**Background**

Small metalworking shops weld the same brackets, frames and tanks in short runs, and skilled welders are hard to find. We sell equipment to such shops from a catalogue and want to add a six-axis MIG/MAG welding robot arm on its own pedestal. Volume is 400 a year. It is a middle-priced product: cost matters, but not ahead of weld quality.

**Goals**

- Carry 6 kg at the tool face and reach 1,600 mm to the wrist centre.
- Serve work all round it: the base turns 180° each way.
- Swing 90° between stations within 1 s, loaded and stretched out.
- Repeat a position within ±0.1 mm.
- Weld in corners and between clamps without the torch cable catching.
- Feed 1.2 mm wire from a spool or a drum.
- Keep 40 kg of tips and tools within reach in the pedestal.

**Constraints**

- The pedestal is anchored to concrete, covers at most 400 × 400 mm of floor, and lifts the arm's mounting face to between 750 and 1,000 mm.
- Everything but the cabinet and welding source weighs under 350 kg, so that a shop's own lifting gear can place it.
- The arm is sealed to IP65 against dust and spray. Spatter is normal.
- The existing control cabinet runs on three-phase 220 V, feeds 4.7 kW of motors, and connects by two cables with rectangular plugs.
- Welding current is 350 A at 60% duty.
- Torches have a Euro plug, 42 mm across, a cable in a 38 mm sleeve, and a mount with six M4 screws on a 63 mm circle.
- Spools are S300 to EN ISO 544: 300 × 103 mm, bore 50.5 to 53 mm, driving hole 44.5 mm off centre. Allow 200 N for the spool and 150 N for the wire feeder.

The designer's answer:

**What the reach and payload ask of each joint**

I set the shoulder 160 mm ahead of the turning axis, then a 675 mm lower arm, a 200 mm elbow offset and a 740 mm forearm. Stretched out, that gives 160 + 675 + √(200² + 740²) = 1,602 mm.

For the loads I estimate 31 kg for the lower arm, 20 kg for the elbow, 18 kg for the forearm and 3 kg for the wrist; the wire feeder behind the elbow adds 15 kg. I put the payload's centre 150 mm past the tool face. About the shoulder, the stretched arm then weighs in at some 64 kg m, or 630 N m. About the turning axis its inertia is near 90 kg m².

**Where the torch cable and the feeder go**

A cable draped outside the arm suits any wrist, but it swings into clamps. I run it through the arm instead: through the hollow J4, along the open side of the forearm, and down a 45 mm bore in J6. This rules out a J4 motor on its own axis.

The feeder could stand on the pedestal, but the wire would then be pushed along the whole arm. Behind the elbow, the torch cable only has to span forearm and wrist. The feeder also balances the forearm there: 150 N × 0.26 m = 39 N m.

The Euro plug must pass J4 when a torch is changed. A guide tube of 43 mm bore takes it. Between that tube, 45 mm outside, and the 58 mm spindle bore, a 6.5 mm gap takes the wrist motors' cables, the thickest of which is 6 mm.

**Six drives within 4.7 kW**

- **J1** needs torque for swinging only. A 1.5 kW motor, a 29 to 105 gear pair and a hollow 32.54 to 1 cycloidal reducer give 490 N m rated and 1,225 N m peak. Peak torque gives 1,225 / 90 = 13.6 rad/s². With a top speed of 145°/s, a 90° swing takes 1.57 / 2.53 + 2.53 / 13.6 = 0.81 s, and up to 0.9 s with the motor's own rotor to speed up as well.
- **J2** needs 630 N m. The same motor through 171 to 1 offers 7.2 × 171 = 1,231 N m before losses, so the reducer's 784 N m is the limit. A balancing spring would ease this, but adds a wearing part that the margin doesn't call for. The brake holds 12 × 171 = 2,052 N m.
- **J3** needs about 170 N m at worst, without the feeder's help. A 1 kW motor through 105 to 1 is rated at 260 N m.
- **J4** needs less than 30 N m with the wrist bent square and the forearm's weight to one side. A 400 W motor and a 60 to 1 hypoid pair give 45 N m.
- **J5** needs about 17 N m. A 150 W motor, a belt of 20 to 26 teeth and a 50 to 1 strain wave unit give 20 N m. This is the thinnest margin.
- **J6** needs about 6 N m with the load 100 mm off axis. A 150 W motor and a 50 to 1 hypoid pair give 10 N m.

The motors add up to 1.5 + 1.5 + 1 + 0.4 + 0.15 + 0.15 = 4.7 kW.

The reducers' own bearings carry J1 to J3. Crossed roller bearings carry J4 and J6, and the strain wave unit has its own.

**A slim forearm with its motors lying down**

Set across the forearm, each wrist motor would be 128 mm long, where forearm and cover together are 89 mm deep. So both lie along it. Bevel gearboxes turn the drive, and belts take it to J5. The J6 drive goes on by a shaft through the J5 unit and a short belt inside the wrist.

Picked shims set the mesh of both hypoid pairs, because play there shows directly at the wire.

**A full turn needs a stop that moves**

A fixed stop 26 mm wide, met by a 40 mm lug at 155 mm radius, would cost (20 + 13) / 155 rad, or 12° each way. I use a dog that the lug tips over between two padded anvils. Its flank then stands 26 mm past the middle and the lug's face 20 mm, so J1 stops about 2° beyond 180°.

**Castings, plate and bar at 400 a year**

Die casting tools don't pay at this volume, and welded housings would need long machining. Base, turret and lower arm are sand cast in ductile iron, where stiffness counts. Elbow, forearm and wrist body are A356 aluminium, because their weight loads J2. Sand casting asks for draft, 1.5° on most faces, cores that can be held, and machining allowance on each seat.

At its slimmest the lower arm is a box of about 106 × 72 mm with 6 mm walls. Even J2's whole peak of 1,960 N m gives 1,960,000 / 50,000 mm³ = 39 MPa, with the rounded corners allowed for. Stiffness sets the section: aluminium of the same size would bend more than twice as far.

Round parts are turned, and bearing journals and seal lands are ground. Brackets, flat covers and feeder housing are laser cut, and bent where needed. Motors, reducers, hypoid pairs, bearings, seals, connectors, wire drive and torch are bought.

**An open pedestal**

A square tube would resist twist better, but would enclose the shelf space. I weld a web between two side plates, all 12 mm thick, with four shelves. The sides narrow at the ends to clear the M16 bolts on their 270 mm square. When J2 jerks the upright arm at peak torque, the arm also pushes back at the shoulder, 1.3 m up, with some 1.8 kN. The floor then takes 1,960 + 1,800 × 1.3 = 4,300 N m, which lifts two anchors with 4,300 / (2 × 0.27) = 8 kN each. The anchors' depth and the concrete grade that hold this are still to be set. The top's four lands are milled after welding.

**Cables that twist, and cables that bend**

Nine cables and hoses rise through J1 in a lined tube of 44 mm clear bore and fill just under half of it. They are gripped low in the base and at the top of a tower on the turret, so the twist spreads over the length between. Five go on through the hollow lower arm, with free loops at J2 and J3.

The wire conduit is laid in bends of 130 mm or more, which keeps 1.2 mm steel wire elastic: 0.6 / 130 = 0.46%.

**Assembly and service**

The turret, with its J1 reducer, is bolted to the base from inside before the bottom is closed. The elbow is built on the bench, where its shims can be reached. The wrist housing's screws pass through holes in its nose, before the J5 unit goes in.

A gauge pin at J2 and J3, and notches at the other joints, restore the zero position. The encoder battery has its own lid outside the base and is changed with the controller on.

**Check against the brief**

One of the points below asks for a fence that the model after this text doesn't have yet, and the arm can't be released without it.

- Reach: met, 1,602 mm.
- Payload 6 kg: met by calculation, with its centre up to 150 mm past the tool face. J5 then has only 3 N m left for bending the torch cable, which is to be tested.
- Turn of 180° each way: met. The cables' life under that twist is to be tested.
- 90° within 1 s: the move takes 0.8 to 0.9 s by calculation, at peak torque. Whether the arm also settles within the second must be measured.
- Repeatability ±0.1 mm: to be tested. The open pedestal's twist under J1's peak torque must be measured too.
- Cable clear of clamps: to be tested. The cable lies open along the forearm and bows up to some 20 mm above it. With the torch cable fitted, the controller limits J5 to 100° each way, and J4 and J6 together to 220° of twist.
- Wire from drum or spool: the parts for both are drawn, but the drum's conduit is stowed in the spool guard and must come out before a spool goes on. The pull through the conduit's 540° of bends is to be tested.
- Spool and feeder loads: shown only in part. 200 N acting 59.5 mm out gives 16 MPa at the root of the axle's journal, and the feeder's 10 mm bracket sees about 35 MPa in a hard swing. The axle's M12 thread and the spool's 6 mm bracket are weaker, and must be worked out before release.
- Tips and tools, 40 kg: missed until the fence is designed. Four shelves hold 10 kg each, but whoever fetches tips, or changes the battery, stands where the arm can strike, so a fence with a gate switch must cut the motors and set the brakes while anyone is inside, except for teaching at slow speed with an enabling switch held. It goes up panel by panel, without lifting gear, but welding pauses at each visit. Still to be worked out are its line round the stations and a torch that reaches 1,602 + 461 = 2,063 mm from the turning axis, the gate switch's place in the cabinet's stop circuit, its mass and its price.
- Floor: met, 328 × 328 mm. Mounting face: met, 880 mm.
- Mass: open. The estimate is 289 kg without the fence, which leaves 61 kg for it. If it weighs more, the limit is missed, unless the buyer doesn't count panels put up by hand.
- IP65: to be tested on the arm. The feeder's hood has vents and isn't sealed to that grade: it must be closed, and the drive's heat worked out, unless the buyer exempts the feeder. Spatter on the open torch cable is to be tested too.
- Cabinet, 4.7 kW: met, with nothing to spare. The base has two rectangular 10B connectors; the buyer must confirm that the existing plugs fit.
- 350 A at 60%: torch and sockets are rated for it. The heat of the welding cable, bundled in J1, is to be tested. The cable is cut to length, because a spare coiled in the spool guard would shed its heat poorly and could burn; that leaves none for making new ends.
- Torch and spool interfaces: met, with six M4 threads on a 63 mm circle, 43 mm for the Euro plug, a 50 mm hub and a driving pin 44.5 mm off centre. The torch and its cable are changed as one made-up piece.
- Price: not costed.

Two more points stay open. With the lower arm leaning back, the feeder can reach the spool guard and the J1 motor, so the controller must fence those poses off. The J4 pinion's bearings should last some 7,500 h at rated torque, an estimate still to be tested, and the buyer has yet to name the life needed.

design.py (build123d, millimetres) builds the pieces and their assembly, and ends with product, the parts list, where each made piece names the folder of its shop programs. Its other words: bodies: what moves as one, the first standing still; joins: how the copies of a body hold; joints: a tree, each at 0 in the pose drawn; stops: copies that meet at the end of a range; couples: gears, screws, belts and cables; followers: pushed along until they touch; springs: their two ends; cables: drawn only; order: each copy with the way it comes from, and how far; show: about six seconds of the product at work; stands: false if it is held, hung or bolted down; mounted: what a wall, door or bench holds; pushed: stays until it is moved on; yearly: how many are made in a year; spec: the ratings, loads, sizes and flows of such a product; drives: what moves each axis; tools: tool points with their payload; tolerances: datums, sizes and fits that matter, by piece. Part 1 of 7:

FILE: design.py
"""Six-axis hollow-wrist welding robot, 6 kg and 1600 mm, on a welded pedestal."""
import functools
import math
from bisect import bisect
from collections import namedtuple
from itertools import accumulate

from build123d import *


# ---------------------------------------------------------------- axes and pose
PEDESTAL_H = 880
SHOULDER_X, SHOULDER_Z = -160, 420  # J2 from J1 and from the mounting face
ARM_L, ELBOW_OFFSET, FOREARM_L, WRIST_L = 675, 200, 740, 105
POSE = {"J1": 0, "J2": -50, "J3": 80, "J4": 0, "J5": 71, "J6": 0}  # J2 to J5 count forward and down
RANGE = {"J1": (-180, 180), "J2": (-60, 140), "J3": (-155, 80), "J4": (-170, 170), "J5": (-180, 180), "J6": (-360, 360)}
# POSE is also the mastering pose: in it a gauge pin passes through the lower arm into turret (J2) and elbow (J3), and a gauge key lies in both notches of J1, J4, J5 and J6
GAUGE_PIN, NOTCH = 6, 3

BASE = Pos(0, 0, PEDESTAL_H)  # also the turret's frame; the robot faces -x
ARM = BASE * Pos(SHOULDER_X, 0, SHOULDER_Z) * Rot(0, -90 - POSE["J2"], 0)  # x from J2 to J3
ELBOW = ARM * Pos(ARM_L, 0, 0) * Rot(0, 90 - POSE["J3"], 0) * Pos(0, 0, ELBOW_OFFSET)  # x on J4, toward the feeder; also the forearm's frame
WRIST = ELBOW * Pos(-FOREARM_L, 0, 0) * Rot(0, 90 - POSE["J5"], 0)  # y on J5, the torch along -z

DRAFT = 1.5
PITCH = {3: 0.5, 4: 0.7, 5: 0.8, 6: 1, 8: 1.25, 10: 1.5, 12: 1.75, 16: 2}
FINE_PITCH = {10: 1, 20: 1, 36: 2}
CLEAR = {3: 3.4, 4: 4.5, 5: 5.5, 6: 6.6, 8: 9, 10: 11, 12: 13.5, 16: 18}
SINK = {3: 6.5, 4: 8, 5: 10, 6: 11, 8: 14, 10: 18, 12: 20, 16: 26}
UP = (Align.CENTER, Align.CENTER, Align.MIN)
DOWN = (Align.CENTER, Align.CENTER, Align.MAX)

# A pattern of like holes. face: a plane that looks out of the metal; kind: tap, port (a fine thread), drill (through), flat (counterbore), ream or seat (a bored fit); lead: chamfer at the mouth; fit: of a reamed hole or seat.
Holes = namedtuple("Holes", "kind face spots d depth lead fit", defaults=[0, "H7"])
# A face milled into a casting: all that stands over the outline, up to rise, is cut away.
Flat = namedtuple("Flat", "face shape rise")
# A slot with round ends at start and end: a keyseat or a mastering notch.
Slot = namedtuple("Slot", "face start end width depth")


# ---------------------------------------------------------------- ways of drawing
def facing(way, level, at=(0, 0)):
    """The plane at that level that looks along way ("+X" ... "-Z"). at: its origin in the two other coordinates."""
    origin = list(at)
    origin.insert("XYZ".index(way[1]), level)
    normal = [(-1 if way[0] == "-" else 1) * (axis == way[1]) for axis in "XYZ"]
    return Plane(origin=origin, x_dir=(0, 1, 0) if way[1] == "X" else (1, 0, 0), z_dir=normal)


def spots_on(way, points):
    """Points in the two other coordinates, as they lie in a plane of facing(way)."""
    return [(u, -v if way in ("-X", "+Y", "-Z") else v) for u, v in points]


def polar(r, angle):
    return r * math.cos(math.radians(angle)), r * math.sin(math.radians(angle))


def circle_of(d, count, start=0):
    return [polar(d / 2, start + 360 * k / count) for k in range(count)]


def corners(w, h):
    return [(sx * w / 2, sy * h / 2) for sx, sy in ((1, 1), (-1, 1), (-1, -1), (1, -1))]


MIDDLE = [(0, 0)]


def sunk(face, spots, screw, sink, thickness):
    """Counterbored holes for cap screws: the counterbores first."""
    return [Holes("flat", face, spots, SINK[screw], sink), Holes("drill", face, spots, CLEAR[screw], thickness)]


def cut_holes(table):
    for row in table:
        with Locations(*[row.face.location * Pos(*spot) for spot in row.spots]):
            Cylinder(row.d / 2, row.depth, align=DOWN, mode=Mode.SUBTRACT)
            if row.lead:
                Cone(row.d / 2, row.d / 2 + row.lead, row.lead, align=DOWN, mode=Mode.SUBTRACT)


def cut_flats(*flats):
    for flat in flats:
        slab(flat.shape, flat.face, flat.rise, mode=Mode.SUBTRACT)


def notch(face, inner, outer, angle=0):
    return Slot(face, polar(inner, angle), polar(outer, angle), NOTCH, NOTCH)


def cut_slots(*slots):
    for face, start, end, width, depth in slots:
        with BuildSketch(mode=Mode.PRIVATE) as shape:
            SlotCenterPoint((Vector(start) + Vector(end)) / 2, end, width)
        slab(shape.sketch, face, -depth, mode=Mode.SUBTRACT)


def seats(row, frame=Location(), lift=0):
    """Where the screws of a pattern bear."""
    return [frame * row.face.location * Pos(*spot, lift - row.depth * (row.kind == "flat")) for spot in row.spots]


def outline(points, plane=Plane.XY):
    """A sketch through points; a third number rounds that corner."""
    if sum(a[0] * b[1] - a[1] * b[0] for a, b in zip(points, points[1:] + points[:1])) < 0:
        points = points[::-1]
    with BuildSketch(plane) as sketch:
        with BuildLine():
            Polyline(*[p[:2] for p in points], close=True)
        make_face()
        for p in points:
            if len(p) > 2:
                fillet(sketch.vertices().sort_by_distance((*p[:2], 0))[0], p[2])
    return sketch.sketch


def spin(profile, plane=Plane.XY, mode=Mode.ADD):
    """Revolves a profile of (radius, height) about the plane's normal."""
    revolve(outline(profile, Plane(plane.origin, plane.x_dir, -plane.y_dir)), axis=Axis(plane.origin, plane.z_dir), mode=mode)


def lobes(circles):
    """The outline of a band that runs anticlockwise round circles (x, y, radius)."""
    pairs = list(zip(circles, circles[1:] + circles[:1]))
    leaves = [math.degrees(math.atan2(b[1] - a[1], b[0] - a[0]) - math.acos((a[2] - b[2]) / math.dist(a[:2], b[:2]))) for a, b in pairs]
    on = lambda circle, angle: Vector(circle[:2]) + Vector(polar(circle[2], angle))
    with BuildSketch() as sketch:
        with BuildLine():
            for (a, b), arrive, leave in zip(pairs, leaves[-1:] + leaves, leaves):
                ThreePointArc(on(a, arrive), on(a, arrive + (leave - arrive) % 360 / 2), on(a, leave))
                Line(on(a, leave), on(b, leave))
        make_face()
    return sketch.sketch


def slab(shape, plane, amount, taper=0, mode=Mode.ADD, edge=0):
    """Extrudes an outline (points or a sketch) from a plane, with draft; edge rounds the far end."""
    with BuildPart() as prism:
        extrude(outline(shape) if isinstance(shape, list) else shape, amount=abs(amount), taper=taper)
        if edge:
            fillet(prism.faces().sort_by(Axis.Z)[-1].edges(), edge)
    add(plane * (prism.part if amount > 0 else prism.part.mirror(Plane.XY)), mode=mode)


def rectangle(u0, u1, v0, v1, r=0):
    return [(u, v, r) if r else (u, v) for u, v in ((u0, v0), (u1, v0), (u1, v1), (u0, v1))]


def rod(d, plane, start, end, mode=Mode.ADD, spots=MIDDLE):
    with Locations(*[plane.location * Pos(*spot, min(start, end)) for spot in spots]):
        Cylinder(d / 2, abs(end - start), align=UP, mode=mode)


def block(x0, x1, y0, y1, z0, z1, mode=Mode.ADD):
    with Locations(((x0 + x1) / 2, (y0 + y1) / 2, (z0 + z1) / 2)):
        Box(abs(x1 - x0), abs(y1 - y0), abs(z1 - z0), mode=mode)


def blend(radius, *near):
    """Rounds the edges whose middles lie nearest these points."""
    fillet([min(edges(), key=lambda edge: (edge @ 0.5 - Vector(spot)).length) for spot in near], radius)


def about(centre, spots):
    return [(centre[0] + u, centre[1] + v) for u, v in spots]


def plate(shape, thickness, table=()):
    with BuildPart() as flat:
        slab(shape, Plane.XY, thickness)
        cut_holes(table)
    return flat.part


def turned(profile, table=()):
    with BuildPart() as piece:
        spin(profile)
        cut_holes(table)
    return piece.part


def pierced(shape, holes=(), windows=()):
    """A flat outline less round holes (diameter, spots) and other outlines."""
    with BuildSketch() as flat:
        add(outline(shape) if isinstance(shape, list) else shape)
        for d, spots in holes:
            with Locations(*spots):
                Circle(d / 2, mode=Mode.SUBTRACT)
        for window in windows:
            add(outline(window) if isinstance(window, list) else window, mode=Mode.SUBTRACT)
    return flat.sketch


def disc(d):
    with BuildSketch() as flat:
        Circle(d / 2)
    return flat.sketch


def slot(at, length, width, angle=0):
    with BuildSketch() as flat:
        with Locations(at):
            SlotOverall(length, width, rotation=angle)
    return flat.sketch


# A bend of a flat blank: its zone starts where axis ("X" or "Y") is start, and the flange lies on that side (1 or -1) of it.
Bend = namedtuple("Bend", "axis start side angle radius")
Blank = namedtuple("Blank", "sketch thickness bends", defaults=[()])


def k_factor(radius, thickness):
    return 0.38 if radius <= thickness else 0.43


def allowance(angle, radius, thickness):
    return math.radians(angle) * (radius + k_factor(radius, thickness) * thickness)


def fold(blank):
    """A sheet metal piece from its blank, the outermost bend first."""
    t = blank.thickness
    sheet = extrude(blank.sketch, amount=t, dir=(0, 0, 1), mode=Mode.PRIVATE).solid()
    for bend in blank.bends:
        out = Vector(bend.axis == "X", bend.axis == "Y", 0) * bend.side
        start, width = out * bend.side * bend.start, allowance(bend.angle, bend.radius, t)
        hinge = Axis(start + (0, 0, t + bend.radius), out.cross(Vector(0, 0, 1)))
        stays = sheet.split(Plane(start, z_dir=out), Keep.BOTTOM)
        for flange in split(sheet, Plane(start + out * width, z_dir=out), mode=Mode.PRIVATE).solids():
            flange = flange.translate(-out * width)
            root = flange.faces().filter_by(GeomType.PLANE).sort_by(Axis((0, 0, 0), out))[0]
            stays = stays.fuse(Solid.revolve(root, bend.angle, hinge), flange.rotate(hinge, bend.angle)).clean().solid()
        sheet = stays
    return sheet


def sheet_piece(blank, table=()):
    with BuildPart() as piece:
        add(fold(blank))
        cut_holes(table)
    return piece.part


SIDE = Plane.XZ  # sketches in x and z; its normal is -y
ALONG_X = facing("+X", 0)


def section(x, y0, y1, z0, z1, n, mid, slope, side):
    """The outline across X at x: y0 to y1 wide at height mid, z0 to z1 high. n: 2 an ellipse, 3 full, 6 nearly square; (above, below) if they differ. Both halves lean in from mid by slope, the draft."""
    y, half, edges = (y0 + y1) / 2, (y1 - y0) / 2, []
    for high, power in zip((z1 - mid, z0 - mid), n if isinstance(n, tuple) else (n, n)):
        if abs(high) < 1e-6:
            edges.append(Edge.make_line((x, y1, mid), (x, y0, mid)))
            continue
        lean = min(slope * abs(high), 0.6 * half)
        turns = [k * math.pi / 400 for k in range(401)]
        rise = [abs(math.sin(t)) ** (2 / power) if 0 < k < 400 else 0 for k, t in enumerate(turns)]
        fine = [Vector(x, y + (half - lean * r) * math.copysign(abs(math.cos(t)) ** (2 / power), math.cos(t)), mid + high * r) for t, r in zip(turns, rise)]
        run = [0, *accumulate((b - a).length for a, b in zip(fine, fine[1:]))]
        spots = [(bisect(run, s := run[-1] * k / 12) - 1, s) for k in range(1, 12)]
        points = [fine[0], *(fine[i] + (fine[i + 1] - fine[i]) * ((s - run[i]) / (run[i + 1] - run[i])) for i, s in spots), fine[-1]]
        ways = [Vector(0, -lean, way * high).normalized() * (run[-1] / 12) for way in (1, -1)]
        edges.append(Edge.make_spline(points, ways, parameters=list(range(13)), scale=False))
    return Wire([edges[side < 0], Edge.make_line((x, y0, mid), (x, y1, mid))] if side else edges)


def rounded(s, depth, how):
    """Rows that close the end s over depth: a "dome", a barrel about "y" or "z" (which narrows at its tip, for draft), or "flat" with an edge of that radius."""
    x, y0, y1, z0, z1, n, mid = s
    y, out = (y0 + y1) / 2, []
    for f in (0.12, 0.2, 0.3, 0.4, 0.5, 0.6, 0.7, 0.8, 0.87, 0.93, 0.97, 0.99, 1):
        fy, fz = {"dome": (f, f), "y": (1, f), "z": (f, 1 - (1 - f) ** 4 * 1.3), "flat": (1, 1)}[how]
        edge = abs(depth) * (1 - f) * (how == "flat")
        out.append((x + depth * (1 - math.sqrt(1 - f * f)), y + (y0 - y) * fy + edge, y + (y1 - y) * fy - edge, mid + (z0 - mid) * fz + edge, mid + (z1 - mid) * fz - edge, n, mid))
    return out


def even(rows):
    """Rows at even steps, on curves that pass through the given ones and never overshoot them: a loft through uneven sections bulges."""
    flat = [(*r[:5], *(r[5] if isinstance(r[5], tuple) else (r[5], r[5])), r[6]) for r in rows]
    steps = [math.hypot(b[0] - a[0], max(abs(v - u) for u, v in zip(a[1:5], b[1:5]))) for a, b in zip(flat, flat[1:])]
    rates = [[(v - u) / h for u, v in zip(a, b)] for a, b, h in zip(flat, flat[1:], steps)]
    slopes = [rates[0], *([2 * p * q / (p + q) if p * q > 0 else 0 for p, q in zip(a, b)] for a, b in zip(rates, rates[1:])), rates[-1]]
    out, count = [], min(max(round(sum(steps) / 15), 20), 40)
    for i in range(count):
        s, k = i * sum(steps) / (count - 1), 0
        while k < len(steps) - 1 and s > steps[k]:
            s, k = s - steps[k], k + 1
        t, h = s / steps[k], steps[k]
        r = [(1 + 2 * t) * (1 - t) ** 2 * a + t * (1 - t) ** 2 * h * p + t * t * (3 - 2 * t) * b + t * t * (t - 1) * h * q for a, b, p, q in zip(flat[k], flat[k + 1], slopes[k], slopes[k + 1])]
        out.append((*r[:5], (r[5], r[6]), r[7]))
    return out


def laid(rows, wall, start, end, past):
    rows = [(*r[:5], r[5] if len(r) > 5 else 2.5, r[6] if len(r) > 6 else (r[3] + r[4]) / 2) for r in rows]
    if wall:
        slope = lambda k, i: (rows[min(k + 1, len(rows) - 1)][i] - rows[max(k - 1, 0)][i]) / (rows[min(k + 1, len(rows) - 1)][0] - rows[max(k - 1, 0)][0])
        rows = [(r[0], *(r[i] + wall * math.hypot(1, slope(k, i)) * (1 if i % 2 else -1) for i in range(1, 5)), *r[5:]) for k, r in enumerate(rows)]
    for way, how in ((1, start), (-1, end)):
        first, rest = (rows[0], rows[1:]) if way > 0 else (rows[-1], rows[-2::-1])
        first = (first[0] + way * (wall if how else -past * bool(wall)), *first[1:])
        rows = ((rounded(first, way * max(how[0] - wall, 1), how[1]) if how else [first]) + rest)[::way]
    return even(rows)


def body(rows, wall=0.0, start=None, end=None, side=0, past=1.0, draft=1.5, at=Plane.XY):
    """A smooth solid along X through rows (x, y0, y1, z0, z1, n, mid); n and mid may be left off; mid = z0 (a flat bottom) is for solid bodies with square or dome ends only.
    start, end: (depth, "dome", "y", "z" or "flat") closes that end inside the first or last x, round or with an edge radius, and the next row lies further in than depth; None cuts it square and leaves it open.
    With wall: the room inside, which runs past an open end. side: 1 or -1 gives only what lies above or below mid; a room then reaches 1 past it, so that a half shell is the one less the other. at: where X, Y and Z lie."""
    rows = [(*r[:6], r[6] - side * bool(wall)) for r in laid(rows, wall, start, end, past)]
    near = [(rows[max(k - 1, 0)], rows[min(k + 1, len(rows) - 1)]) for k in range(len(rows))]
    steep = [min(math.hypot(1, max(abs(b[1] - a[1]), abs(b[2] - a[2])) / (b[0] - a[0])), 4) for a, b in near]
    return Solid.make_loft([at * section(*r, math.tan(math.radians(draft)) * s, side) for r, s in zip(rows, steep)])


# ---------------------------------------------------------------- standard parts
CAP_SCREW = {3: (5.5, 2.5), 4: (7, 3), 5: (8.5, 4), 6: (10, 5), 8: (13, 6), 10: (16, 8), 12: (18, 10), 16: (24, 14)}  # ISO 4762: head, key
BUTTON_SCREW = {3: (5.7, 2, 1.65), 4: (7.6, 2.5, 2.2), 5: (9.5, 3, 2.75)}  # ISO 7380: head, key, height


def hexagon(flats):
    return circle_of(flats / math.cos(math.pi / 6), 6)


@functools.cache
def make_screw(standard, d, length):
    with BuildPart() as screw:
        if standard == "ISO4762":
            (head, key), top = CAP_SCREW[d], d
            spin([(0, -length), (d / 2, -length), (d / 2, 0), (head / 2, 0), (head / 2, 0.9 * d), (head / 2 - 0.1 * d, d), (0, d)])
        elif standard == "ISO7380":
            head, key, top = BUTTON_SCREW[d]
            spin([(0, -length), (d / 2, -length), (d / 2, 0), (head / 2, 0), (head / 2, 0.2 * top), (0.4 * head, 0.7 * top), (0.65 * key, top), (0, top)])
        else:  # set screw
            key, top = d / 2, 0
            rod(d, Plane.XY, -length, 0)
        slab(hexagon(key), Plane.XY.offset(top), -0.4 * d, mode=Mode.SUBTRACT)
    return screw.part


@functools.cache
def make_ring(bore, outside, width):
    """Washers and plain bushes."""
    with BuildPart() as ring:
        spin(rectangle(bore / 2, outside / 2, 0, width))
    return ring.part


@functools.cache
def make_pin(d, length):
    r = d / 2
    return turned([(0, 0), (r - 0.6, 0), (r, 0.6), (r, length - 0.6), (r - 0.6, length), (0, length)])


DIAMOND_GRIP, DIAMOND_PLAY = 0.02, 0.05


@functools.cache
def make_diamond_pin(d, length, head):
    """The head bears only along y, on two narrow lands, and leaves 0.15 each way along x: it clocks a piece that a pilot or a dowel centres."""
    shank, r, neck = (d + DIAMOND_GRIP) / 2, (d - DIAMOND_PLAY) / 2, length - head
    with BuildPart() as pin:
        spin([(0, 0), (shank - 0.6, 0), (shank, 0.6), (shank, neck), (r, neck), (r, length - 0.6), (r - 0.6, length), (0, length)])
        for side in (1, -1):
            slab([(side * u, v) for u, v in ((r / 8, r), (0.8 * r, 0), (r / 8, -r), (d, -r), (d, r))], Plane.XY.offset(length), -head, mode=Mode.SUBTRACT)
    return pin.part


def standoff_tap(d, length):
    return Holes("tap", facing("+Z", length), MIDDLE, d, 2 * d)


@functools.cache
def make_standoff(d, flats, length, stud):
    with BuildPart() as post:
        slab(hexagon(flats), Plane.XY, length)
        rod(d, Plane.XY, -stud, 0)
        cut_holes([standoff_tap(d, length)])
    return post.part


CLIP_W, CLIP_BAND, CLIP_TAB, CLIP_REACH, CLIP_SQUEEZE, INSERT_L = 15, 2.8, 2, 8.5, 1, 21


def clip_axis(d):
    """Where the bundle runs through a P-clip, along y."""
    return d / 2 + CLIP_REACH, 0, d / 2 + CLIP_BAND


@functools.cache
def make_p_clip(d):
    """Rubber-lined, for an M6 screw at the origin."""
    x, _, z = clip_axis(d)
    with BuildPart() as clip:
        block(-CLIP_W / 2, x, -CLIP_W / 2, CLIP_W / 2, 0, CLIP_TAB)
        spin(rectangle(d / 2, z - 0.1, -CLIP_W / 2, CLIP_W / 2), facing("+Y", 0, (x, z)))
        rod(6.4, Plane.XY, 0, CLIP_TAB, Mode.SUBTRACT)
    return clip.part


def insert_place(clip, d, side, turn):
    """Its z runs with the cables, which pass the clip along that side of its y."""
    return clip * Pos(*clip_axis(d)) * Rot(-90 * side, 0, 0) * Rot(0, 0, turn)


def make_clip_insert(d, ways):
    """Split rubber with a way for each cable (diameter, place) and a rim on either side of the clip. It is larger than the clip, which squeezes it onto every cable."""
    r, half = (d + CLIP_SQUEEZE) / 2, INSERT_L / 2
    end = [(r, CLIP_W / 2), (d / 2 + 2, CLIP_W / 2), (d / 2 + 2, half, 1), (0, half)]
    return turned([*end, *[(u, -v, *edge) for u, v, *edge in end[::-1]]], [Holes("drill", facing("+Z", half), [at], size, INSERT_L) for size, at in ways.values()])


@functools.cache
def make_nut(d, flats, height):
    with BuildPart() as nut:
        slab(hexagon(flats), Plane.XY, height)
        rod(d, Plane.XY, 0, height, Mode.SUBTRACT)
    return nut.part


@functools.cache
def make_o_ring(bore):
    with BuildPart() as ring:
        Torus((bore + CORD) / 2, CORD / 2)
    return ring.part


@functools.cache
def make_grease_plug():
    """DIN 908, M10x1."""
    with BuildPart() as plug:
        spin([(0, -8), (5, -8), (5, 0), (7, 0), (7, 2.5), (6.5, 3), (0, 3)])
        slab(hexagon(5), Plane.XY.offset(3), -5, mode=Mode.SUBTRACT)
    return plug.part


def make_cable_seal(hole, wall, ways, panel=False):
    """A split rubber insert that grips each cable (diameter, place) in a way of its own. Its collar lies on z = 0; in a panel it has a second one."""
    r, lip = hole / 2 + min(0.04 * hole, 1), hole / 2 + 3.5
    end = [(lip, -wall), (lip, -wall - 3, 1.5), (0, -wall - 3)] if panel else [(r - 1.5, -wall - 1.5), (0, -wall - 1.5)]
    return turned([(0, 3), (lip, 3, 1.5), (lip, 0), (r, 0), (r, -wall), *end], [Holes("drill", facing("+Z", 3), [at], d, wall + 6) for d, at in ways.values()])


@functools.cache
def make_earth_lug():
    """Bare ring terminal, 2.5 mm2, M4; the wire leaves along x."""
    with BuildPart() as lug:
        slab(pierced(lobes([(0, 0, 4), (7, 0, 2)]), [(4.3, MIDDLE)]), Plane.XY, LUG_PALM)
        spin(rectangle(1.3, 2.1, 7, 14), facing("+X", 0, (0, 2.1)))
    return lug.part


LUG_PALM, LUG_MOUTH, EARTH_WASHER, PLUG_RING = 1.6, (14, 0, 2.1), (4.3, 8, 0.5), (10.2, 14, 1)


CORD, GROOVE_W, GROOVE_DEPTH = 2, 2.7, 1.5


def o_ring_groove(spigot):
    """The groove in a flange's face at z = 0, beside its spigot."""
    return rectangle(spigot / 2 + 0.65, spigot / 2 + 0.65 + GROOVE_W, -GROOVE_DEPTH, GROOVE_DEPTH)


def cut_ring_grooves(grooves):
    """Grooves (face, bore of the O-ring) in faces of a casting."""
    for face, bore in grooves:
        spin(o_ring_groove(bore - CORD), face, Mode.SUBTRACT)


@functools.cache
def make_lip_seal(d, outside, w):
    """The air side lies on z = 0."""
    r, h = d / 2, (outside - d) / 2
    with BuildPart() as seal:
        spin([(r + a * h, b * w) for a, b in ((0.25, 0), (1, 0), (1, 1), (0.72, 1), (0.72, 0.3), (0.4, 0.3), (0.4, 0.95), (0.2, 0.95), (0, 0.72), (0.2, 0.3))])
    return seal.part


@functools.cache
def make_bearing_ring(d, outside, width, outer):
    """One ring of a rolling bearing; the row of balls or rollers is a ridge on the inner one."""
    pitch, half, roller = (outside + d) / 4 - 0.04 * (outside - d), width / 2, 0.13 * (outside - d)
    edge, back = (pitch + 0.15, outside / 2) if outer else (pitch - 0.15, d / 2)
    with BuildPart() as ring:
        spin([(edge, 0), (back, 0), (back, width), (edge, width), (edge, half + roller), (edge + roller, half), (edge, half - roller)])
    return ring.part


def thread(male, d, start, end, pitch=None):
    return {"male": male, "d": d, "pitch": pitch or PITCH[d], "from": list(start), "to": list(end)}


def threads_of(table):
    return [thread(False, row.d, row.face.from_local_coords((*spot, 0)), row.face.from_local_coords((*spot, -row.depth))) for row in table if row.kind == "tap" for spot in row.spots]


# ---------------------------------------------------------------- servo motors: flange on z = 0, shaft along +z, sockets toward -y, the wrist motor's toward -z
Servo = namedtuple("Servo", "flange lip spigot rise pcd screw shaft reach key length cap cap_l rotor stack socket signal")  # socket, signal: threads of the power and the encoder socket, which differ so that neither takes the other's plug
MAIN_MOTOR = Servo(130, 14, 110, 6, 145, 8, 22, 50, 6, 185, 100, 45, 64, 75, 22, 20)
ELBOW_MOTOR = Servo(80, 10, 70, 3, 90, 6, 19, 35, 6, 160, 72, 33, 42, 70, 15, 12)
J4_MOTOR = Servo(60, 8, 50, 3, 70, 5, 14, 30, 5, 136, 54, 28, 30, 52, 15, 12)
WRIST_MOTOR = Servo(40, 6, 30, 2.5, 46, 4, 8, 25, 3, 105, 38, 23, 20, 45, 12, 8)
SOCKET_H = 12
FIN_BANDS = [(20, 124), (153, 34)]  # cooling fins of the large motors, on frame and brake housing: from the flange, length


def motor_spots(m):
    return circle_of(m.pcd, 4, 45)


def motor_screws(m):
    return Holes("drill", facing("-Z", -m.lip), motor_spots(m), CLEAR[m.screw], m.lip)


def motor_seat(m, face, depth):
    """What a motor needs of the face that carries it."""
    return [Holes("seat", face, MIDDLE, m.spigot, m.rise + 1, 0.5), Holes("tap", face, motor_spots(m), m.screw, depth)]


def sockets(m):
    """The power and brake socket, and the encoder's."""
    if m == WRIST_MOTOR:
        return [facing("-Z", -m.length - m.cap_l, (0, y)) for y in (-9, 9)]
    return [facing("-Y", -m.flange / 2 - 4, (0, z)) for z in (-0.64 * m.length, -m.length - m.cap_l / 2)]


def socket_thread(plane, d, pitch=1):
    return thread(True, d, plane.origin, plane.from_local_coords((0, 0, SOCKET_H)), pitch)


def socket_threads(m):
    """Of the frame, and of the encoder's cap."""
    found = [socket_thread(plane, d) for plane, d in zip(sockets(m), (m.socket, m.signal))]
    return ([], found) if m == WRIST_MOTOR else (found[:1], found[1:])


def motor_rooms(m):
    """Heights of the rotor's and the brake's room."""
    return (-m.lip - 9 - m.stack, -m.lip - 7), (-m.length + 5, -m.lip - 18 - m.stack)


@functools.cache
def make_motor_stator(m):
    half, notch = m.flange / 2, motor_spots(m)[0][0] - CAP_SCREW[m.screw][0] / 2 - 1.5
    gap, brake = motor_rooms(m)
    with BuildPart() as frame:
        slab(rectangle(-half, half, -half, half, m.flange / 12), Plane.XY, -m.length)
        for turn in range(0, 360, 90):  # flutes for the flange screws
            slab([(notch, notch, m.screw), (half + 1, notch), (half + 1, half + 1), (notch, half + 1)], Plane.XY.offset(-m.lip).rotated((0, 0, turn)), -m.length, mode=Mode.SUBTRACT)
        if m == MAIN_MOTOR:
            for start, length in FIN_BANDS:
                with Locations(*[Rot(0, 0, turn) * Pos(half, 9 * k, -start - length / 2) for turn in (0, 90, 180) for k in range(-4, 5)]):
                    Box(10, 5, length, mode=Mode.SUBTRACT)
        if m == ELBOW_MOTOR:  # ribs along the frame
            with Locations(*[Rot(0, 0, turn) * Pos(half, 14 * k, -m.lip - 4) for turn in (0, 90, 180) for k in (-1, 0, 1)]):
                Box(4, 8, m.length, align=DOWN, mode=Mode.SUBTRACT)
        with Locations((0, 0, -0.8 * m.length)):  # joint of the brake's housing
            add(Box(m.flange + 2, m.flange + 2, 1, mode=Mode.PRIVATE) - Box(m.flange - 2, m.flange - 2, 1, mode=Mode.PRIVATE), mode=Mode.SUBTRACT)
        rod(m.spigot, Plane.XY, 0, m.rise)
        if m.flange >= 80:
            spin(o_ring_groove(m.spigot), mode=Mode.SUBTRACT)
        if m != WRIST_MOTOR:
            slab(rectangle(-m.socket, m.socket, -m.socket, m.socket, 3), sockets(m)[0], -6)
            rod(m.socket, sockets(m)[0], 0, SOCKET_H)
        rod(m.rotor + 1, Plane.XY, *gap, Mode.SUBTRACT)
        rod(0.68 * m.flange, Plane.XY, *brake, Mode.SUBTRACT)
        rod(m.shaft + 4.1, Plane.XY, -m.length, m.rise, Mode.SUBTRACT)
        cut_holes([motor_screws(m)])
    return frame.part


def shaft_end(m):
    """The tap for the bolt that draws a gear onto the shaft."""
    return [Holes("tap", facing("+Z", m.reach), MIDDLE, 6, 18)] * (m.flange >= 80)


@functools.cache
def make_motor_rotor(m):
    gap, brake = motor_rooms(m)
    with BuildPart() as rotor:
        rod(m.shaft, Plane.XY, 0, m.reach)
        rod(m.shaft + 4, Plane.XY, -m.length - 8, m.rise + 2)
        rod(m.rotor, Plane.XY, gap[0] + 0.3, gap[1] - 0.3)  # magnets
        rod(0.55 * m.flange, Plane.XY, brake[1] - 4, brake[1] - 1)  # brake disc
        rod(0.6 * m.cap, Plane.XY, -m.length - 10, -m.length - 8)  # code disc
        block(-m.key / 2, m.key / 2, 0, m.shaft / 2 + 0.4 * m.key, 0.35 * m.reach, m.reach - 2)  # DIN 6885 key
        cut_holes(shaft_end(m))
    return rotor.part


@functools.cache
def make_motor_brake(m):
    low, high = motor_rooms(m)[1]
    with BuildPart() as brake:
        spin(rectangle(m.shaft / 2 + 4, 0.34 * m.flange, low, high - 4.3))
    return brake.part


@functools.cache
def make_motor_encoder(m):
    r, top, end = m.cap / 2, -m.length, -m.length - m.cap_l
    with BuildPart() as cap:
        spin([(0, top), (r, top), (r, end + 0.12 * r), (0.86 * r, end), (0, end)])
        if m.flange >= 80:  # ribs, and the recess of the label
            with Locations(*[Rot(0, 0, 20 * k + 10) * Pos(r, 0, (top + end) / 2 - 5) for k in range(18)]):
                Box(5, 0.12 * r, m.cap_l, mode=Mode.SUBTRACT)
            rod(0.6 * r, Plane.XY, end, end + 0.8, Mode.SUBTRACT)
        for plane, d in list(zip(sockets(m), (m.socket, m.signal)))[m != WRIST_MOTOR:]:
            if m != WRIST_MOTOR:
                slab(rectangle(-0.75 * d, 0.75 * d, -0.75 * d, 0.75 * d, 3), plane, r - m.flange / 2 - 12)
            rod(d, plane, 0, SOCKET_H)
        rod(0.66 * m.cap, Plane.XY, top - 12, top, Mode.SUBTRACT)
    return cap.part


# A plug for a socket with the thread d. Its cable leaves at (length, 0, height): along x from an angled one, along z from a straight one
Plug = namedtuple("Plug", "d length height")
MAIN_PLUG, MAIN_ENCODER_PLUG = Plug(MAIN_MOTOR.socket, 92, 30), Plug(MAIN_MOTOR.signal, 92, 30)
ELBOW_PLUG, ELBOW_ENCODER_PLUG = Plug(ELBOW_MOTOR.socket, 36, 23), Plug(ELBOW_MOTOR.signal, 36, 22)
WRIST_PLUG, SENSOR_PLUG, SWITCH_PLUG = Plug(12, 0, 36), Plug(8, 0, 26), Plug(5, 0, 20)
POWER_PLUG, SIGNAL_PLUG, COLLISION_PLUG = Plug(24, 50, 28), Plug(20, 50, 26), Plug(8, 26, 19)  # at the splitter
FEEDER_PLUG, DRIVE_PLUG = Plug(18, 0, 38), Plug(16, 0, 36)


@functools.cache
def make_plug(d, length, height):
    r = 0.6 * d
    with BuildPart() as plug:
        spin([(0, 0), (r + 1.5, 0), (r + 1.5, SOCKET_H + 1), (r - 0.5, SOCKET_H + 2), (r - 0.5, height + (0.8 * r if length else 0), 0.5 * r), (0, height + (0.8 * r if length else 0))])
        if length:
            steps = [(0, 0), (0.85, 0), (0.85, 0.3), (1, 0.33), (1, 0.5), (0.9, 0.52), (0.9, 0.6), (1, 0.62), (1, 0.78), (0.75, 0.84), (0.75, 1), (0, 1)]
            spin([(a * (r - 1), b * length) for a, b in steps], facing("+X", 0, (0, height)))
        rod(d, Plane.XY, 0, SOCKET_H + 0.5, Mode.SUBTRACT)
    return plug.part


def plug_places(m, frame, turns=(0, 0)):
    return [frame * plane.location * Rot(0, 0, turn) for plane, turn in zip(sockets(m), turns)]


# ---------------------------------------------------------------- cycloidal reducers: the case's seat on z = 0, the output face up
Cycloid = namedtuple("Cycloid", "outside spigot below flange nose pcd screw count sink output top out_pcd out_count bore pin_r")
J1_GEAR = Cycloid(222, 176, 23, 27, 12, 200, 10, 8, 0, 150, 44, 112, 8, 54, 56)
J2_GEAR = Cycloid(190, 156, 44, 20, 0, 174, 8, 12, 9, 136, 26, 104, 14, 0, 32)
J3_GEAR = Cycloid(160, 130, 40, 20, 0, 145, 6, 12, 7, 112, 26, 84, 6, 0, 42)
INPUT_D, CENTRE_INPUT_D, INPUT_WEB = 36, 66, 25
HUB_PIN, CASE_PIN = (10, 20), (6, 16)  # they clock each output and each case, and stand half in either piece
GREASE_WAY, GREASE_WAY_D = (-9, -40), 5  # up through the base's ceiling and the J1 carrier


def case_spots(g):
    return circle_of(g.pcd, g.count, 180 / g.count)


def output_spots(g):
    return circle_of(g.out_pcd, g.out_count, 180 / g.out_count)


def case_pin(g, face, play=0):
    return Holes("ream", face, [(-g.pcd / 2, 0)], CASE_PIN[0], CASE_PIN[1] / 2 + play)


def hub_pin(g, face, play=0):
    return Holes("ream", face, [(-g.pin_r, 0)], HUB_PIN[0], HUB_PIN[1] / 2 + play)


def case_holes(g):
    return [*sunk(facing("+Z", g.flange), case_spots(g), g.screw, g.sink, g.flange)[not g.sink:], case_pin(g, facing("-Z", 0), 1)]


def output_holes(g):
    face = facing("+Z", g.top)
    grease = [Holes("drill", face, spots_on("-Z", [GREASE_WAY]), GREASE_WAY_D, g.top + g.below)] * (g == J1_GEAR)
    return [Holes("tap", face, output_spots(g), 10, 24), hub_pin(g, face, 1), *grease]


def case_seat(g, face, depth):
    return [Holes("seat", face, MIDDLE, g.spigot, g.below + 2, 0.5), Holes("tap", face, case_spots(g), g.screw, depth), case_pin(g, face)]


def races(g, gap):
    """The two angular contact rows between case and carrier."""
    r = g.output / 2 + gap
    return [p for z in (8 - g.below, g.flange - 8) for p in ((r, z - 4), (r + 4, z), (r, z + 4))]


@functools.cache
def make_reducer_case(g):
    r, end = g.spigot / 2, g.flange + g.nose
    nose = [(r, g.flange), (r, end)] if g.nose else []
    with BuildPart() as case:
        spin([(g.output / 2 + 0.1, -g.below), (r - 1, -g.below), (r, 1 - g.below), (r, 0), (g.outside / 2, 0), (g.outside / 2, g.flange), *nose, (g.output / 2 + 0.1, end), *races(g, 0.1)[::-1]])
        spin(o_ring_groove(g.spigot), mode=Mode.SUBTRACT)
        cut_holes(case_holes(g))
    return case.part


@functools.cache
def make_reducer_output(g):
    r, low = g.output / 2, 1 - g.below
    room, floor = (CENTRE_INPUT_D / 2 + 0.1, 10.3) if g.bore else (INPUT_D / 2 + 0.5, g.top - 8)
    race = [(room, -4.8), (room + 2.9, -4.8), (room + 2.9, -10.2), (room, -10.2)] if g.bore else []  # the hollow unit holds the centre gear's lower bearing
    with BuildPart() as carrier:
        spin([(g.bore / 2, g.top), (g.bore / 2, floor), (room, floor), *race, (room, low), (r, low), *races(g, 0), (r, g.top - 0.6), (r - 0.6, g.top)])
        cut_holes(output_holes(g))
    return carrier.part


def keyed_bore(m, plane, start, end, play=0):
    rod(m.shaft + play, plane, start, end, Mode.SUBTRACT)
    slab(rectangle(-m.key / 2, m.key / 2, 0, m.shaft / 2 + 0.46 * m.key), plane.offset(start), end - start, mode=Mode.SUBTRACT)


@functools.cache
def make_reducer_input(g, m, motor_at):
    """The loose input gear, keyed to the motor whose flange lies at motor_at; a bolt draws it against the shaft's end."""
    start, seat, end, r = motor_at + m.rise + 4, motor_at + m.reach, g.top - 10, INPUT_D / 2
    with BuildPart() as shaft:
        spin([(0, start), (r, start), (r, end - 1), (r - 1, end), (0, end)])
        keyed_bore(m, Plane.XY, start, seat)
        cut_holes(sunk(facing("+Z", end), MIDDLE, 6, end - seat - INPUT_WEB, end - seat))
    return shaft.part


# ---------------------------------------------------------------- toothed belts and pulleys, HTD
Belt = namedtuple("Belt", "pitch width teeth first second centres", defaults=[0])  # first, second: teeth of the pulleys; centres: if they are fixed, and an idler takes up the slack
J6_PINION_AT = (27.5, -56.25)  # from J5, in the wrist's x and z; x is the hypoid offset
J5_BELT, J6_BELT, WRIST_BELT = Belt(5, 9, 95, 26, 20), Belt(5, 9, 95, 20, 20), Belt(3, 6, 76, 34, 34, math.hypot(*J6_PINION_AT))
PULLEY_BORE, PULLEY_FLANGE, IDLER_BEARING = 8, {5: 1.5, 3: 1}, (10, 19, 5)
KEY_W, KEY_L, KEY_SEAT, KEY_WAY = 2, 8, 1.2, 1  # DIN 6885: a keyed pulley is held by a set screw on its key
BELT_BACK = 0.24  # outside the pitch line, in pitches
TIP_ROUND = 0.1  # of a pulley's teeth, in pitches, as the HTD groove has it


def pitch_radius(pitch, teeth):
    return pitch * teeth / (2 * math.pi)


def belt_legs(wheels):
    """Clockwise round circles (x, y, radius; negative for an idler on the belt's back): wheel, next wheel, outward direction of the run between them, its length, and the length then wrapped."""
    pairs = list(zip(wheels, wheels[1:] + wheels[:1]))
    outs = [math.atan2(b[1] - a[1], b[0] - a[0]) + math.acos((a[2] - b[2]) / math.dist(a[:2], b[:2])) for a, b in pairs]
    return [(a, b, out, math.sqrt(math.dist(a[:2], b[:2]) ** 2 - (a[2] - b[2]) ** 2), (out - after) * b[2] % abs(math.tau * b[2])) for (a, b), out, after in zip(pairs, outs, outs[1:] + outs[:1])]


@functools.cache
def belt_wheels(b):
    """The pitch circles, with the second pulley or the idler moved until the belt is taut."""
    r1, r2, idler = pitch_radius(b.pitch, b.first), pitch_radius(b.pitch, b.second), IDLER_BEARING[1] / 2 + BELT_BACK * b.pitch
    slack, tight = (0, r1) if b.centres else (r1 + r2, b.pitch * b.teeth)
    for _ in range(50):
        shift = (slack + tight) / 2
        wheels = [(0, 0, r1), (b.centres, 0, r2), (b.centres / 2, shift - r1 - idler, -idler)] if b.centres else [(0, 0, r1), (shift, 0, r2)]
        slack, tight = (shift, tight) if sum(run + wrap for *_, run, wrap in belt_legs(wheels)) < b.pitch * b.teeth else (slack, shift)
    return wheels


def belt_centres(b):
    return belt_wheels(b)[1][0]


def on_wheel(wheel, out, h):
    return wheel[0] + (wheel[2] + h) * math.cos(out), wheel[1] + (wheel[2] + h) * math.sin(out)


def on_belt(b, s, h):
    """The point s along the loop, clockwise from the top of the first pulley, and h outside the pitch line."""
    for wheel, ahead, out, run, wrap in belt_legs(belt_wheels(b)):
        if s < run:
            x, y = on_wheel(wheel, out, h)
            return x + s * math.sin(out), y - s * math.cos(out)
        if s < run + wrap:
            return on_wheel(ahead, out - (s - run) / ahead[2], h)
        s -= run + wrap


def pulley_places(b, frame):
    """Both pulleys, turned so that the belt's teeth lie in their grooves."""
    _, (centres, _, r2), out, run, _ = belt_legs(belt_wheels(b))[0]
    past = (b.pitch / 2 - run) % b.pitch
    return [frame * Rot(0, 0, math.degrees(out) + 180 / b.first), frame * Pos(centres, 0, 0) * Rot(0, 0, math.degrees(out - past / r2))]


@functools.cache
def make_belt(b):
    p, back = b.pitch, BELT_BACK * b.pitch
    tooth = [(-0.28 * p, -0.115 * p), (-0.14 * p, -0.48 * p), (0.14 * p, -0.48 * p), (0.28 * p, -0.115 * p)]
    with BuildPart() as belt:
        with BuildSketch():
            with BuildLine():
                for wheel, ahead, out, _, wrap in belt_legs(belt_wheels(b)):
                    Line(on_wheel(wheel, out, back), on_wheel(ahead, out, back))
                    ThreePointArc(*[on_wheel(ahead, out - share * wrap / ahead[2], back) for share in (0, 0.5, 1)])
            make_face()
        extrude(amount=b.width / 2, both=True)
        slab([on_belt(b, (k + 0.5) * p + u, h) for k in range(b.teeth) for u, h in tooth], Plane.XY.offset(-b.width / 2), b.width, mode=Mode.SUBTRACT)
    return belt.part


def groove(pitch, teeth):
    """A pulley's outside radius, and its groove's width and the radius to the centre of its round floor."""
    outside = pitch_radius(pitch, teeth) - 0.12 * pitch
    return outside, 0.64 * pitch, outside - 0.12 * pitch


def toothed(pitch, teeth):
    outside, width, floor = groove(pitch, teeth)
    with BuildSketch() as wheel:
        Circle(outside)
        with PolarLocations(floor, teeth):
            Circle(width / 2, mode=Mode.SUBTRACT)
        fillet(wheel.vertices(), TIP_ROUND * pitch)
    return wheel.sketch


def key_top(d):
    return d / 2 - KEY_SEAT + KEY_W


def keyseat(d, z):
    """In a shaft along z, on its +x side."""
    return Slot(facing("+X", d / 2, (0, z)), (0, (KEY_W - KEY_L) / 2), (0, (KEY_L - KEY_W) / 2), KEY_W, KEY_SEAT)


@functools.cache
def make_pulley_key():
    return plate(slot((0, 0), KEY_L, KEY_W, 90), KEY_W)


def cut_pulley_bore(d, start, end):
    rod(d, Plane.XY, start, end, Mode.SUBTRACT)
    block(0, d / 2 + KEY_WAY, -KEY_W / 2, KEY_W / 2, start, end, Mode.SUBTRACT)


@functools.cache
def make_pulley(pitch, teeth, belt_width):
    face, flange = belt_width + 1.5, PULLEY_FLANGE[pitch]
    with BuildPart() as pulley:
        slab(toothed(pitch, teeth), Plane.XY.offset(-face / 2), face)
        for side in (1, -1):
            rod(2 * pitch_radius(pitch, teeth) + 0.8 * pitch, Plane.XY, side * face / 2, side * (face / 2 + flange))
        cut_pulley_bore(PULLEY_BORE, -face, face)
        rod(3, ALONG_X, 0, 20, Mode.SUBTRACT)
    return pulley.part


def involute_wheel(module, teeth, backlash):
    """A spur gear's outline, 20 degrees, with a tooth on +x."""
    r = module * teeth / 2
    base, root, tip = r * math.cos(math.radians(20)), r - 1.25 * module, r + module
    roll = lambda radius: math.degrees(math.sqrt(max((radius / base) ** 2 - 1, 0)) - math.acos(min(base / radius, 1)))
    half = lambda radius: math.degrees((math.pi * module / 2 - backlash) / (2 * r)) + roll(r) - roll(radius)
    start = max(base, root)
    with BuildSketch() as wheel:
        with BuildLine():
            for k in range(teeth):
                at = lambda radius, side, k=k: polar(radius, 360 * k / teeth + side * half(radius))
                for side in (-1, 1):
                    ThreePointArc(at(start, side), at((start + tip) / 2, side), at(tip, side))
                    if start > root:
                        Line(at(root, side), at(start, side))
                Line(at(tip, -1), at(tip, 1))
                Line(at(root, 1), at(root, -1, k + 1))
        make_face()
    return wheel.sketch


# ---------------------------------------------------------------- pedestal
PLATE_W, PLATE_R, FOOT_PLATE_T, TOP_PLATE_T = 328, 32, 20, 19
BOLT_SQUARE = 270
COLUMN_W, COLUMN_D, COLUMN_T = 296, 300, 12
COLUMN_H = PEDESTAL_H - FOOT_PLATE_T - TOP_PLATE_T
COLUMN_END, COLUMN_BEVEL = 180, 72  # the sides narrow at both ends, to clear the bolts
SHELF_T, SHELF_TOPS = 8, (300, 605)
SHELF_W, SHELF_D = COLUMN_W - 2 * COLUMN_T, (COLUMN_D - COLUMN_T) / 2 - 2
PLATE_OUTLINE = rectangle(-PLATE_W / 2, PLATE_W / 2, -PLATE_W / 2, PLATE_W / 2, PLATE_R)
BOLT_SPOTS = corners(BOLT_SQUARE, BOLT_SQUARE)
ANCHOR_HOLES = Holes("drill", facing("+Z", FOOT_PLATE_T), BOLT_SPOTS, CLEAR[16], FOOT_PLATE_T)
TOP_PLATE_HOLES = [Holes("tap", facing("+Z", TOP_PLATE_T), BOLT_SPOTS, 16, TOP_PLATE_T)]
ANCHOR_TOP = 42
FOOT_PIN_SPOTS = [(-100, 148), (100, 148)]  # a round and a relieved dowel place the robot
TOP_PLATE_PINS = Holes("ream", facing("+Z", TOP_PLATE_T), FOOT_PIN_SPOTS, HUB_PIN[0], HUB_PIN[1] / 2)
LAND_DEPTH, LAND_FROM = 1, 76  # the four lands under the robot's foot are milled after welding
LANDS = [Flat(facing("+Z", TOP_PLATE_T).rotated((0, 0, turn)), rectangle(LAND_FROM, PLATE_W / 2 + 12, LAND_FROM, PLATE_W / 2 + 12, 11), LAND_DEPTH) for turn in range(0, 360, 90)]
TOP_PLATE_FIXTURE = Holes("drill", facing("+Z", TOP_PLATE_T + LAND_DEPTH), corners(80, 300), CLEAR[6], TOP_PLATE_T + LAND_DEPTH)  # for the screws of the milling fixture


def make_foot_plate():
    return plate(PLATE_OUTLINE, FOOT_PLATE_T, [ANCHOR_HOLES])


def make_anchor():
    """What stands above the floor."""
    return turned([(0, -ANCHOR_TOP), (8, -ANCHOR_TOP), (8, -1), (7, 0), (0, 0)])


def make_top_plate():
    with BuildPart() as top:
        slab(PLATE_OUTLINE, Plane.XY, TOP_PLATE_T + LAND_DEPTH)
        cut_flats(*LANDS)
        cut_holes([*TOP_PLATE_HOLES, TOP_PLATE_PINS, TOP_PLATE_FIXTURE])
    return top.part


def make_side_plate():
    half = [(COLUMN_END / 2, 0), (COLUMN_D / 2, COLUMN_BEVEL), (COLUMN_D / 2, COLUMN_H - COLUMN_BEVEL), (COLUMN_END / 2, COLUMN_H)]
    return plate(half + [(-u, v) for u, v in half[::-1]], COLUMN_T)


def make_web():
    return plate(rectangle(-SHELF_W / 2, SHELF_W / 2, 0, COLUMN_H), COLUMN_T)


def make_shelf():
    w, snipe = SHELF_W / 2, 12  # the snipes pass the web's welds
    return plate([(snipe - w, 0), (w - snipe, 0), (w, snipe), (w, SHELF_D), (-w, SHELF_D), (-w, snipe)], SHELF_T)


# ---------------------------------------------------------------- base
FOOT_W, FOOT_R, FOOT_T, FOOT_PAD, FOOT_PAD_H = 326, 34, 23, 84, 3
DRUM_ROOT, DRUM_TOP, DRUM_H, DRUM_WALL, CEILING = 132, 118, 196, 9, 172  # radii, then heights
BOX_X, BOX_Y, BOX_H = 176, 110, 188
WINDOW_Y, WINDOW_Z = 84, (45, 165)
CARRIER_Z, BOSS_R, BOSS_H = 196, 84, 199
DOG_X, DOG_BLOCK_W, DOG_BLOCK_Y, DOG_BLOCK_H = 155, 36, 89, 242
# The stop dog swings over between two padded anvils, so that J1 reaches 180 degrees both ways. Lying on one, it meets the turret's lug with an upright flank
DOG_Z, DOG_W, DOG_T, DOG_SWING, DOG_PIN, LUG_W = 200, 26, 17.5, 45, (12, 35), 40
DOG_FLANK, DOG_HEAD = 26, 58  # its square head, from the pivot both ways
DOG_BUFFER, DOG_BUFFER_Y = (17, 20, 8), 55
ANVIL_Z = DOG_Z + DOG_FLANK - DOG_BUFFER[2]
PLUG_PAD_Y, PLUG_Z, GREASE_PAD_Z = -130, 184, 120
TYPE_PLATE, TYPE_PLATE_AT, TYPE_PLATE_Y = (74, 58), (130, 143), -108.5
TUBE_D, TUBE_BORE, TUBE_FLANGE, TUBE_FLANGE_T, TUBE_TOP = 50, 46, 64, 6, 345
LINER_T, LINER_L = 1, 180
TUBE_WAYS = {"welding": (15, (9, -6.5)), "arm power": (13, (-7, 9.5)), "arm signal": (10, (12, 6.5)), "gas": (6, (2.5, 4)), "feeder": (9, (4.5, 13.5)),
             "J1 power": (10, (-3, -13.5)), "J1 encoder": (7, (-2.5, -2)), "J2 power": (10, (-11.5, -7)), "J2 encoder": (7, (-15, 2))}
BASE_GROOVES = [(facing("+Z", CARRIER_Z), 91), (facing("+Z", CARRIER_Z - TUBE_FLANGE_T), 54)]  # O-rings inside the carrier's bolts, and under the tube's flange
POST_AT, CLIP_POST, BASE_CLIP, BASE_CLIP_TURN = polar(86, -70), (6, 13, 90, 10), 42, 115  # the harness is clipped to a post under the ceiling
PANEL_W, PANEL_Z, PANEL_T = 208, (24, 184), 4
GASKET_T, GASKET_GAP = 1.5, 1.2  # the sheet, and what the screws squeeze it to
FLOOR_D, FLOOR_T, FLOOR_SEAT_Z, FLOOR_SPOTS = 278, 2, 7, circle_of(262, 8, 22.5)  # the cover under the base
PANEL_SPOTS = [(y, z) for y in (-95, 0, 95) for z in (34, 175)] + [(-95, 105), (95, 105)]
TYPE_PLATE_SPOTS = corners(TYPE_PLATE[0] - 9, TYPE_PLATE[1] - 9)

FOOT_BOLTS = sunk(facing("+Z", FOOT_T), BOLT_SPOTS, 16, 11, FOOT_T)
CARRIER_BOLTS = sunk(facing("-Z", CEILING), output_spots(J1_GEAR), 10, 2, CARRIER_Z - CEILING)
GREASE_PORT = Holes("port", facing("-Y", PLUG_PAD_Y, (GREASE_WAY[0], PLUG_Z)), MIDDLE, 10, 12)
DOG_SLOTS = [Flat(facing("+Z", floor), rectangle(DOG_X - 9, DOG_X + 9, -half, half, 8.5), top - floor) for floor, top, half in ((ANVIL_Z, DOG_BLOCK_H, 76), (DOG_Z - DOG_W / 2 - 1.5, ANVIL_Z, 48))]
DOG_PIVOT = Holes("drill", facing("+X", DOG_X + DOG_BLOCK_W / 2, (0, DOG_Z)), MIDDLE, DOG_PIN[0], DOG_BLOCK_W)

BASE_NOTCH = notch(facing("+Z", DOG_BLOCK_H), DOG_X - DOG_BLOCK_W / 2, DOG_X + DOG_BLOCK_W / 2)
CARRIER_PIN = hub_pin(J1_GEAR, facing("+Z", CARRIER_Z))
POST_TAP = Holes("tap", facing("-Z", CEILING + 2, POST_AT), MIDDLE, 6, 14)
GREASE_PAD = Flat(facing("-Y", PLUG_PAD_Y), rectangle(-34, 34, GREASE_PAD_Z - 12, DRUM_H + 12, 11), 2)
TYPE_PLATE_BED = Flat(facing("-Y", TYPE_PLATE_Y), rectangle(TYPE_PLATE_AT[0] - 43, BOX_X + 14, TYPE_PLATE_AT[1] - 35, BOX_H + 12, 11), 4)
BASE_FIXTURE = Holes("drill", facing("+Z", FOOT_T), corners(100, 308) + [(-154, 0)], CLEAR[6], FOOT_T)  # for the screws of the milling fixture
FLOOR_SEAT = Holes("flat", facing("-Z", 0), MIDDLE, FLOOR_D + 2, FLOOR_SEAT_Z)
BASE_EARTH = Holes("tap", facing("-Z", CEILING + 2, (68, 0)), MIDDLE, 4, 9)
BASE_HOLES = [
    *FOOT_BOLTS, *CARRIER_BOLTS, CARRIER_PIN, GREASE_PORT, DOG_PIVOT,
    Holes("ream", facing("-Z", 0), spots_on("-Z", FOOT_PIN_SPOTS), HUB_PIN[0], HUB_PIN[1] / 2 + 1, 0.5),
    Holes("flat", POST_TAP.face.offset(2), MIDDLE, 16, 2), POST_TAP,
    FLOOR_SEAT, Holes("tap", facing("-Z", FLOOR_SEAT_Z), FLOOR_SPOTS, 4, 8),
    Holes("flat", BASE_EARTH.face.offset(2), MIDDLE, 32, 2), BASE_EARTH,
    Holes("seat", facing("+Z", BOSS_H), MIDDLE, J1_GEAR.output, BOSS_H - CARRIER_Z, 0.5),
    Holes("seat", facing("+Z", CARRIER_Z), MIDDLE, TUBE_FLANGE, TUBE_FLANGE_T, 0.5),
    Holes("flat", facing("+Z", CARRIER_Z - TUBE_FLANGE_T), MIDDLE, TUBE_BORE + 2, 22),
    Holes("drill", facing("+Z", CARRIER_Z), [GREASE_WAY], GREASE_WAY_D, CARRIER_Z - PLUG_Z),
    Holes("drill", GREASE_PORT.face, MIDDLE, 8, GREASE_WAY[1] - PLUG_PAD_Y + 3),
    Holes("tap", facing("+X", BOX_X), PANEL_SPOTS, 5, 13),
    Holes("tap", facing("-Y", TYPE_PLATE_Y, TYPE_PLATE_AT), TYPE_PLATE_SPOTS, 3, 7.5),
]


@functools.cache
def base_skin():
    parting, inner = Plane.XY.offset(FOOT_PAD_H), FOOT_W / 2 - FOOT_PAD
    with BuildPart() as skin:
        slab(rectangle(-FOOT_W / 2, FOOT_W / 2, -FOOT_W / 2, FOOT_W / 2, FOOT_R), parting, FOOT_T - FOOT_PAD_H, DRAFT, edge=4)
        for turn in range(0, 360, 90):
            slab([(inner, inner, 10), (FOOT_W / 2, inner), (FOOT_W / 2, FOOT_W / 2, FOOT_R), (inner, FOOT_W / 2)], parting.rotated((0, 0, turn)), -FOOT_PAD_H)
        spin([(0, FOOT_T - 2), (DRUM_ROOT + 14, FOOT_T - 2), (DRUM_ROOT + 14, FOOT_T), (DRUM_ROOT, FOOT_T, 10), (DRUM_TOP, DRUM_H, 7), (BOSS_R + 1, DRUM_H), (BOSS_R, BOSS_H), (0, BOSS_H)])
        slab(rectangle(0, BOX_X + 12, -BOX_Y - 4, BOX_Y + 4, 6), parting, BOX_H - FOOT_PAD_H, 1.2, edge=5)
        slab(rectangle(DOG_X - DOG_BLOCK_W / 2, DOG_X + DOG_BLOCK_W / 2, -DOG_BLOCK_Y, DOG_BLOCK_Y, 5), Plane.XY.offset(BOX_H - 2), DOG_BLOCK_H - BOX_H + 2, DRAFT, edge=3)
        slab([(-22, -100), (-22, PLUG_PAD_Y - 2, 4), (22, PLUG_PAD_Y - 2, 4), (22, -100)], Plane.XY.offset(GREASE_PAD_Z), DRUM_H - 1 - GREASE_PAD_Z, 0.6)  # grease pad
        block(BOX_X, BOX_X + 20, -200, 200, 0, BOX_H, Mode.SUBTRACT)
        blend(2, (DOG_X - DOG_BLOCK_W / 2, 0, BOX_H))
    return skin.part


@functools.cache
def base_room():
    """: the room for cables, open below and at the back."""
    inside = DRUM_ROOT - DRUM_WALL
    with BuildPart() as room:
        spin([(0, -30), (inside - 4, -30), (inside, FOOT_T), (DRUM_TOP - DRUM_WALL + 1, CEILING, 8), (0, CEILING)])
        slab(rectangle(0, BOX_X - 15, DRUM_WALL - BOX_Y + 3, BOX_Y - DRUM_WALL - 3, 8), Plane.XY.offset(FOOT_T - 6), CEILING + 6 - FOOT_T, edge=6)
        slab(rectangle(-WINDOW_Y, WINDOW_Y, *WINDOW_Z, 14), facing("+X", BOX_X - 20), 60)
    return room.part


def make_base():
    with BuildPart() as base:
        add(base_skin())
        add(base_room(), mode=Mode.SUBTRACT)
        cut_flats(*DOG_SLOTS, GREASE_PAD, TYPE_PLATE_BED)
        cut_holes([*BASE_HOLES, BASE_FIXTURE])
        cut_ring_grooves(BASE_GROOVES)
        cut_slots(BASE_NOTCH)
    return base.part


FLOOR_PLACE = BASE * facing("-Z", FLOOR_SEAT_Z - GASKET_GAP).location
FLOOR_SCREWS = Holes("drill", facing("+Z", FLOOR_T), FLOOR_SPOTS, CLEAR[4], FLOOR_T)


def make_bottom_cover():
    return plate(disc(FLOOR_D), FLOOR_T, [FLOOR_SCREWS])


def make_bottom_gasket():
    return plate(pierced(disc(FLOOR_D), [(CLEAR[4], FLOOR_SPOTS), (FLOOR_D - 30, MIDDLE)]), GASKET_T)


TYPE_PLATE_HOLES = Holes("drill", facing("+Z", 1), TYPE_PLATE_SPOTS, CLEAR[3], 1)
TYPE_PLATE_PLACE = BASE * facing("-Y", TYPE_PLATE_Y, TYPE_PLATE_AT).location


def make_type_plate():
    return plate(rectangle(-TYPE_PLATE[0] / 2, TYPE_PLATE[0] / 2, -TYPE_PLATE[1] / 2, TYPE_PLATE[1] / 2, 3), 1, [TYPE_PLATE_HOLES])


TUBE_L = TUBE_TOP - CARRIER_Z + TUBE_FLANGE_T
TUBE_PROFILE = [(TUBE_BORE / 2 + 0.5, 0), (TUBE_FLANGE / 2 - 0.5, 0), (TUBE_FLANGE / 2 + 0.04, 0.5), (TUBE_FLANGE / 2 + 0.04, TUBE_FLANGE_T - 0.2), (TUBE_D / 2, TUBE_FLANGE_T - 0.2),
                (TUBE_D / 2, TUBE_L - 2.5), (TUBE_D / 2 - 0.9, TUBE_L), (TUBE_BORE / 2 + 0.3, TUBE_L), (TUBE_BORE / 2, TUBE_L - 0.3), (TUBE_BORE / 2, 0.5)]


def make_cable_tube():
    return turned(TUBE_PROFILE)


def make_tube_liner():
    """Its flared end lies on the tube's rim."""
    r = TUBE_BORE / 2
    return turned([(r - LINER_T, LINER_T, 1.5), (TUBE_D / 2, LINER_T), (TUBE_D / 2, 0), (r + 0.05, 0), (r + 0.05, -LINER_L), (r - LINER_T, -LINER_L, 0.8)])


DOG_HOLES = [Holes("drill", facing("+Z", DOG_T), MIDDLE, DOG_PIN[0] + 0.3, DOG_T, 0.5)]


def dog_outline():
    """Along x from the pivot."""
    lying = [(DOG_FLANK, DOG_FLANK + DOG_W / math.sqrt(2), 6.5), (DOG_FLANK, DOG_HEAD, 1.5), (DOG_HEAD, DOG_HEAD, 12)]
    head = [(*polar(math.hypot(y, z), math.degrees(math.atan2(z, y)) - DOG_SWING), r) for y, z, r in lying]
    side = [(-DOG_W / 2, DOG_W / 2, DOG_W / 2 - 1), *head[:2]]
    return outline([*side, head[2], *[(x, -y, r) for x, y, r in side[::-1]]])


def make_stop_dog():
    return plate(dog_outline(), DOG_T, DOG_HOLES)


@functools.cache
def make_dog_buffer():
    return plate([(*corner, 1) for corner in corners(*DOG_BUFFER[:2])], DOG_BUFFER[2])


# Connector plate: u is the base's y, v its z. Two rectangular connectors of size 10B, power and signal: cut-out 35 x 60, screws 32 x 83
CONNECTOR_SPOTS, CONNECTOR_SCREWS = [(-60, 125), (60, 125)], corners(32, 83)
WELD_SOCKET_AT, WELD_SOCKET_SCREWS, GAS_INLET_AT, FEEDER_INLET_AT, EARTH_AT = (45, 58), [(-18, 0), (18, 0)], (-2, 58), (-49, 60), (-34, 122)
BOARD_W, BOARD_H, BOARD_T, BOARD_AT, STANDOFF = 56, 60, 1.6, (0, 130), 10
BOARD_POST = (3, 5.5, STANDOFF, PANEL_T)
BOARD_SPOTS, BOARD_IN, BOARD_OUT = corners(BOARD_W - 9, BOARD_H - 9), (0, -20), (0, 20)
# The encoder battery lies outside the plate, in a sealed case between the connectors: it is changed through the lid, and the base stays shut
BATTERY_AT, BATTERY, BATTERY_CASE, BATTERY_FLOOR, BATTERY_LID_T = (0, 120), (34, 58, 19), (40, 88, 21), 2, 3
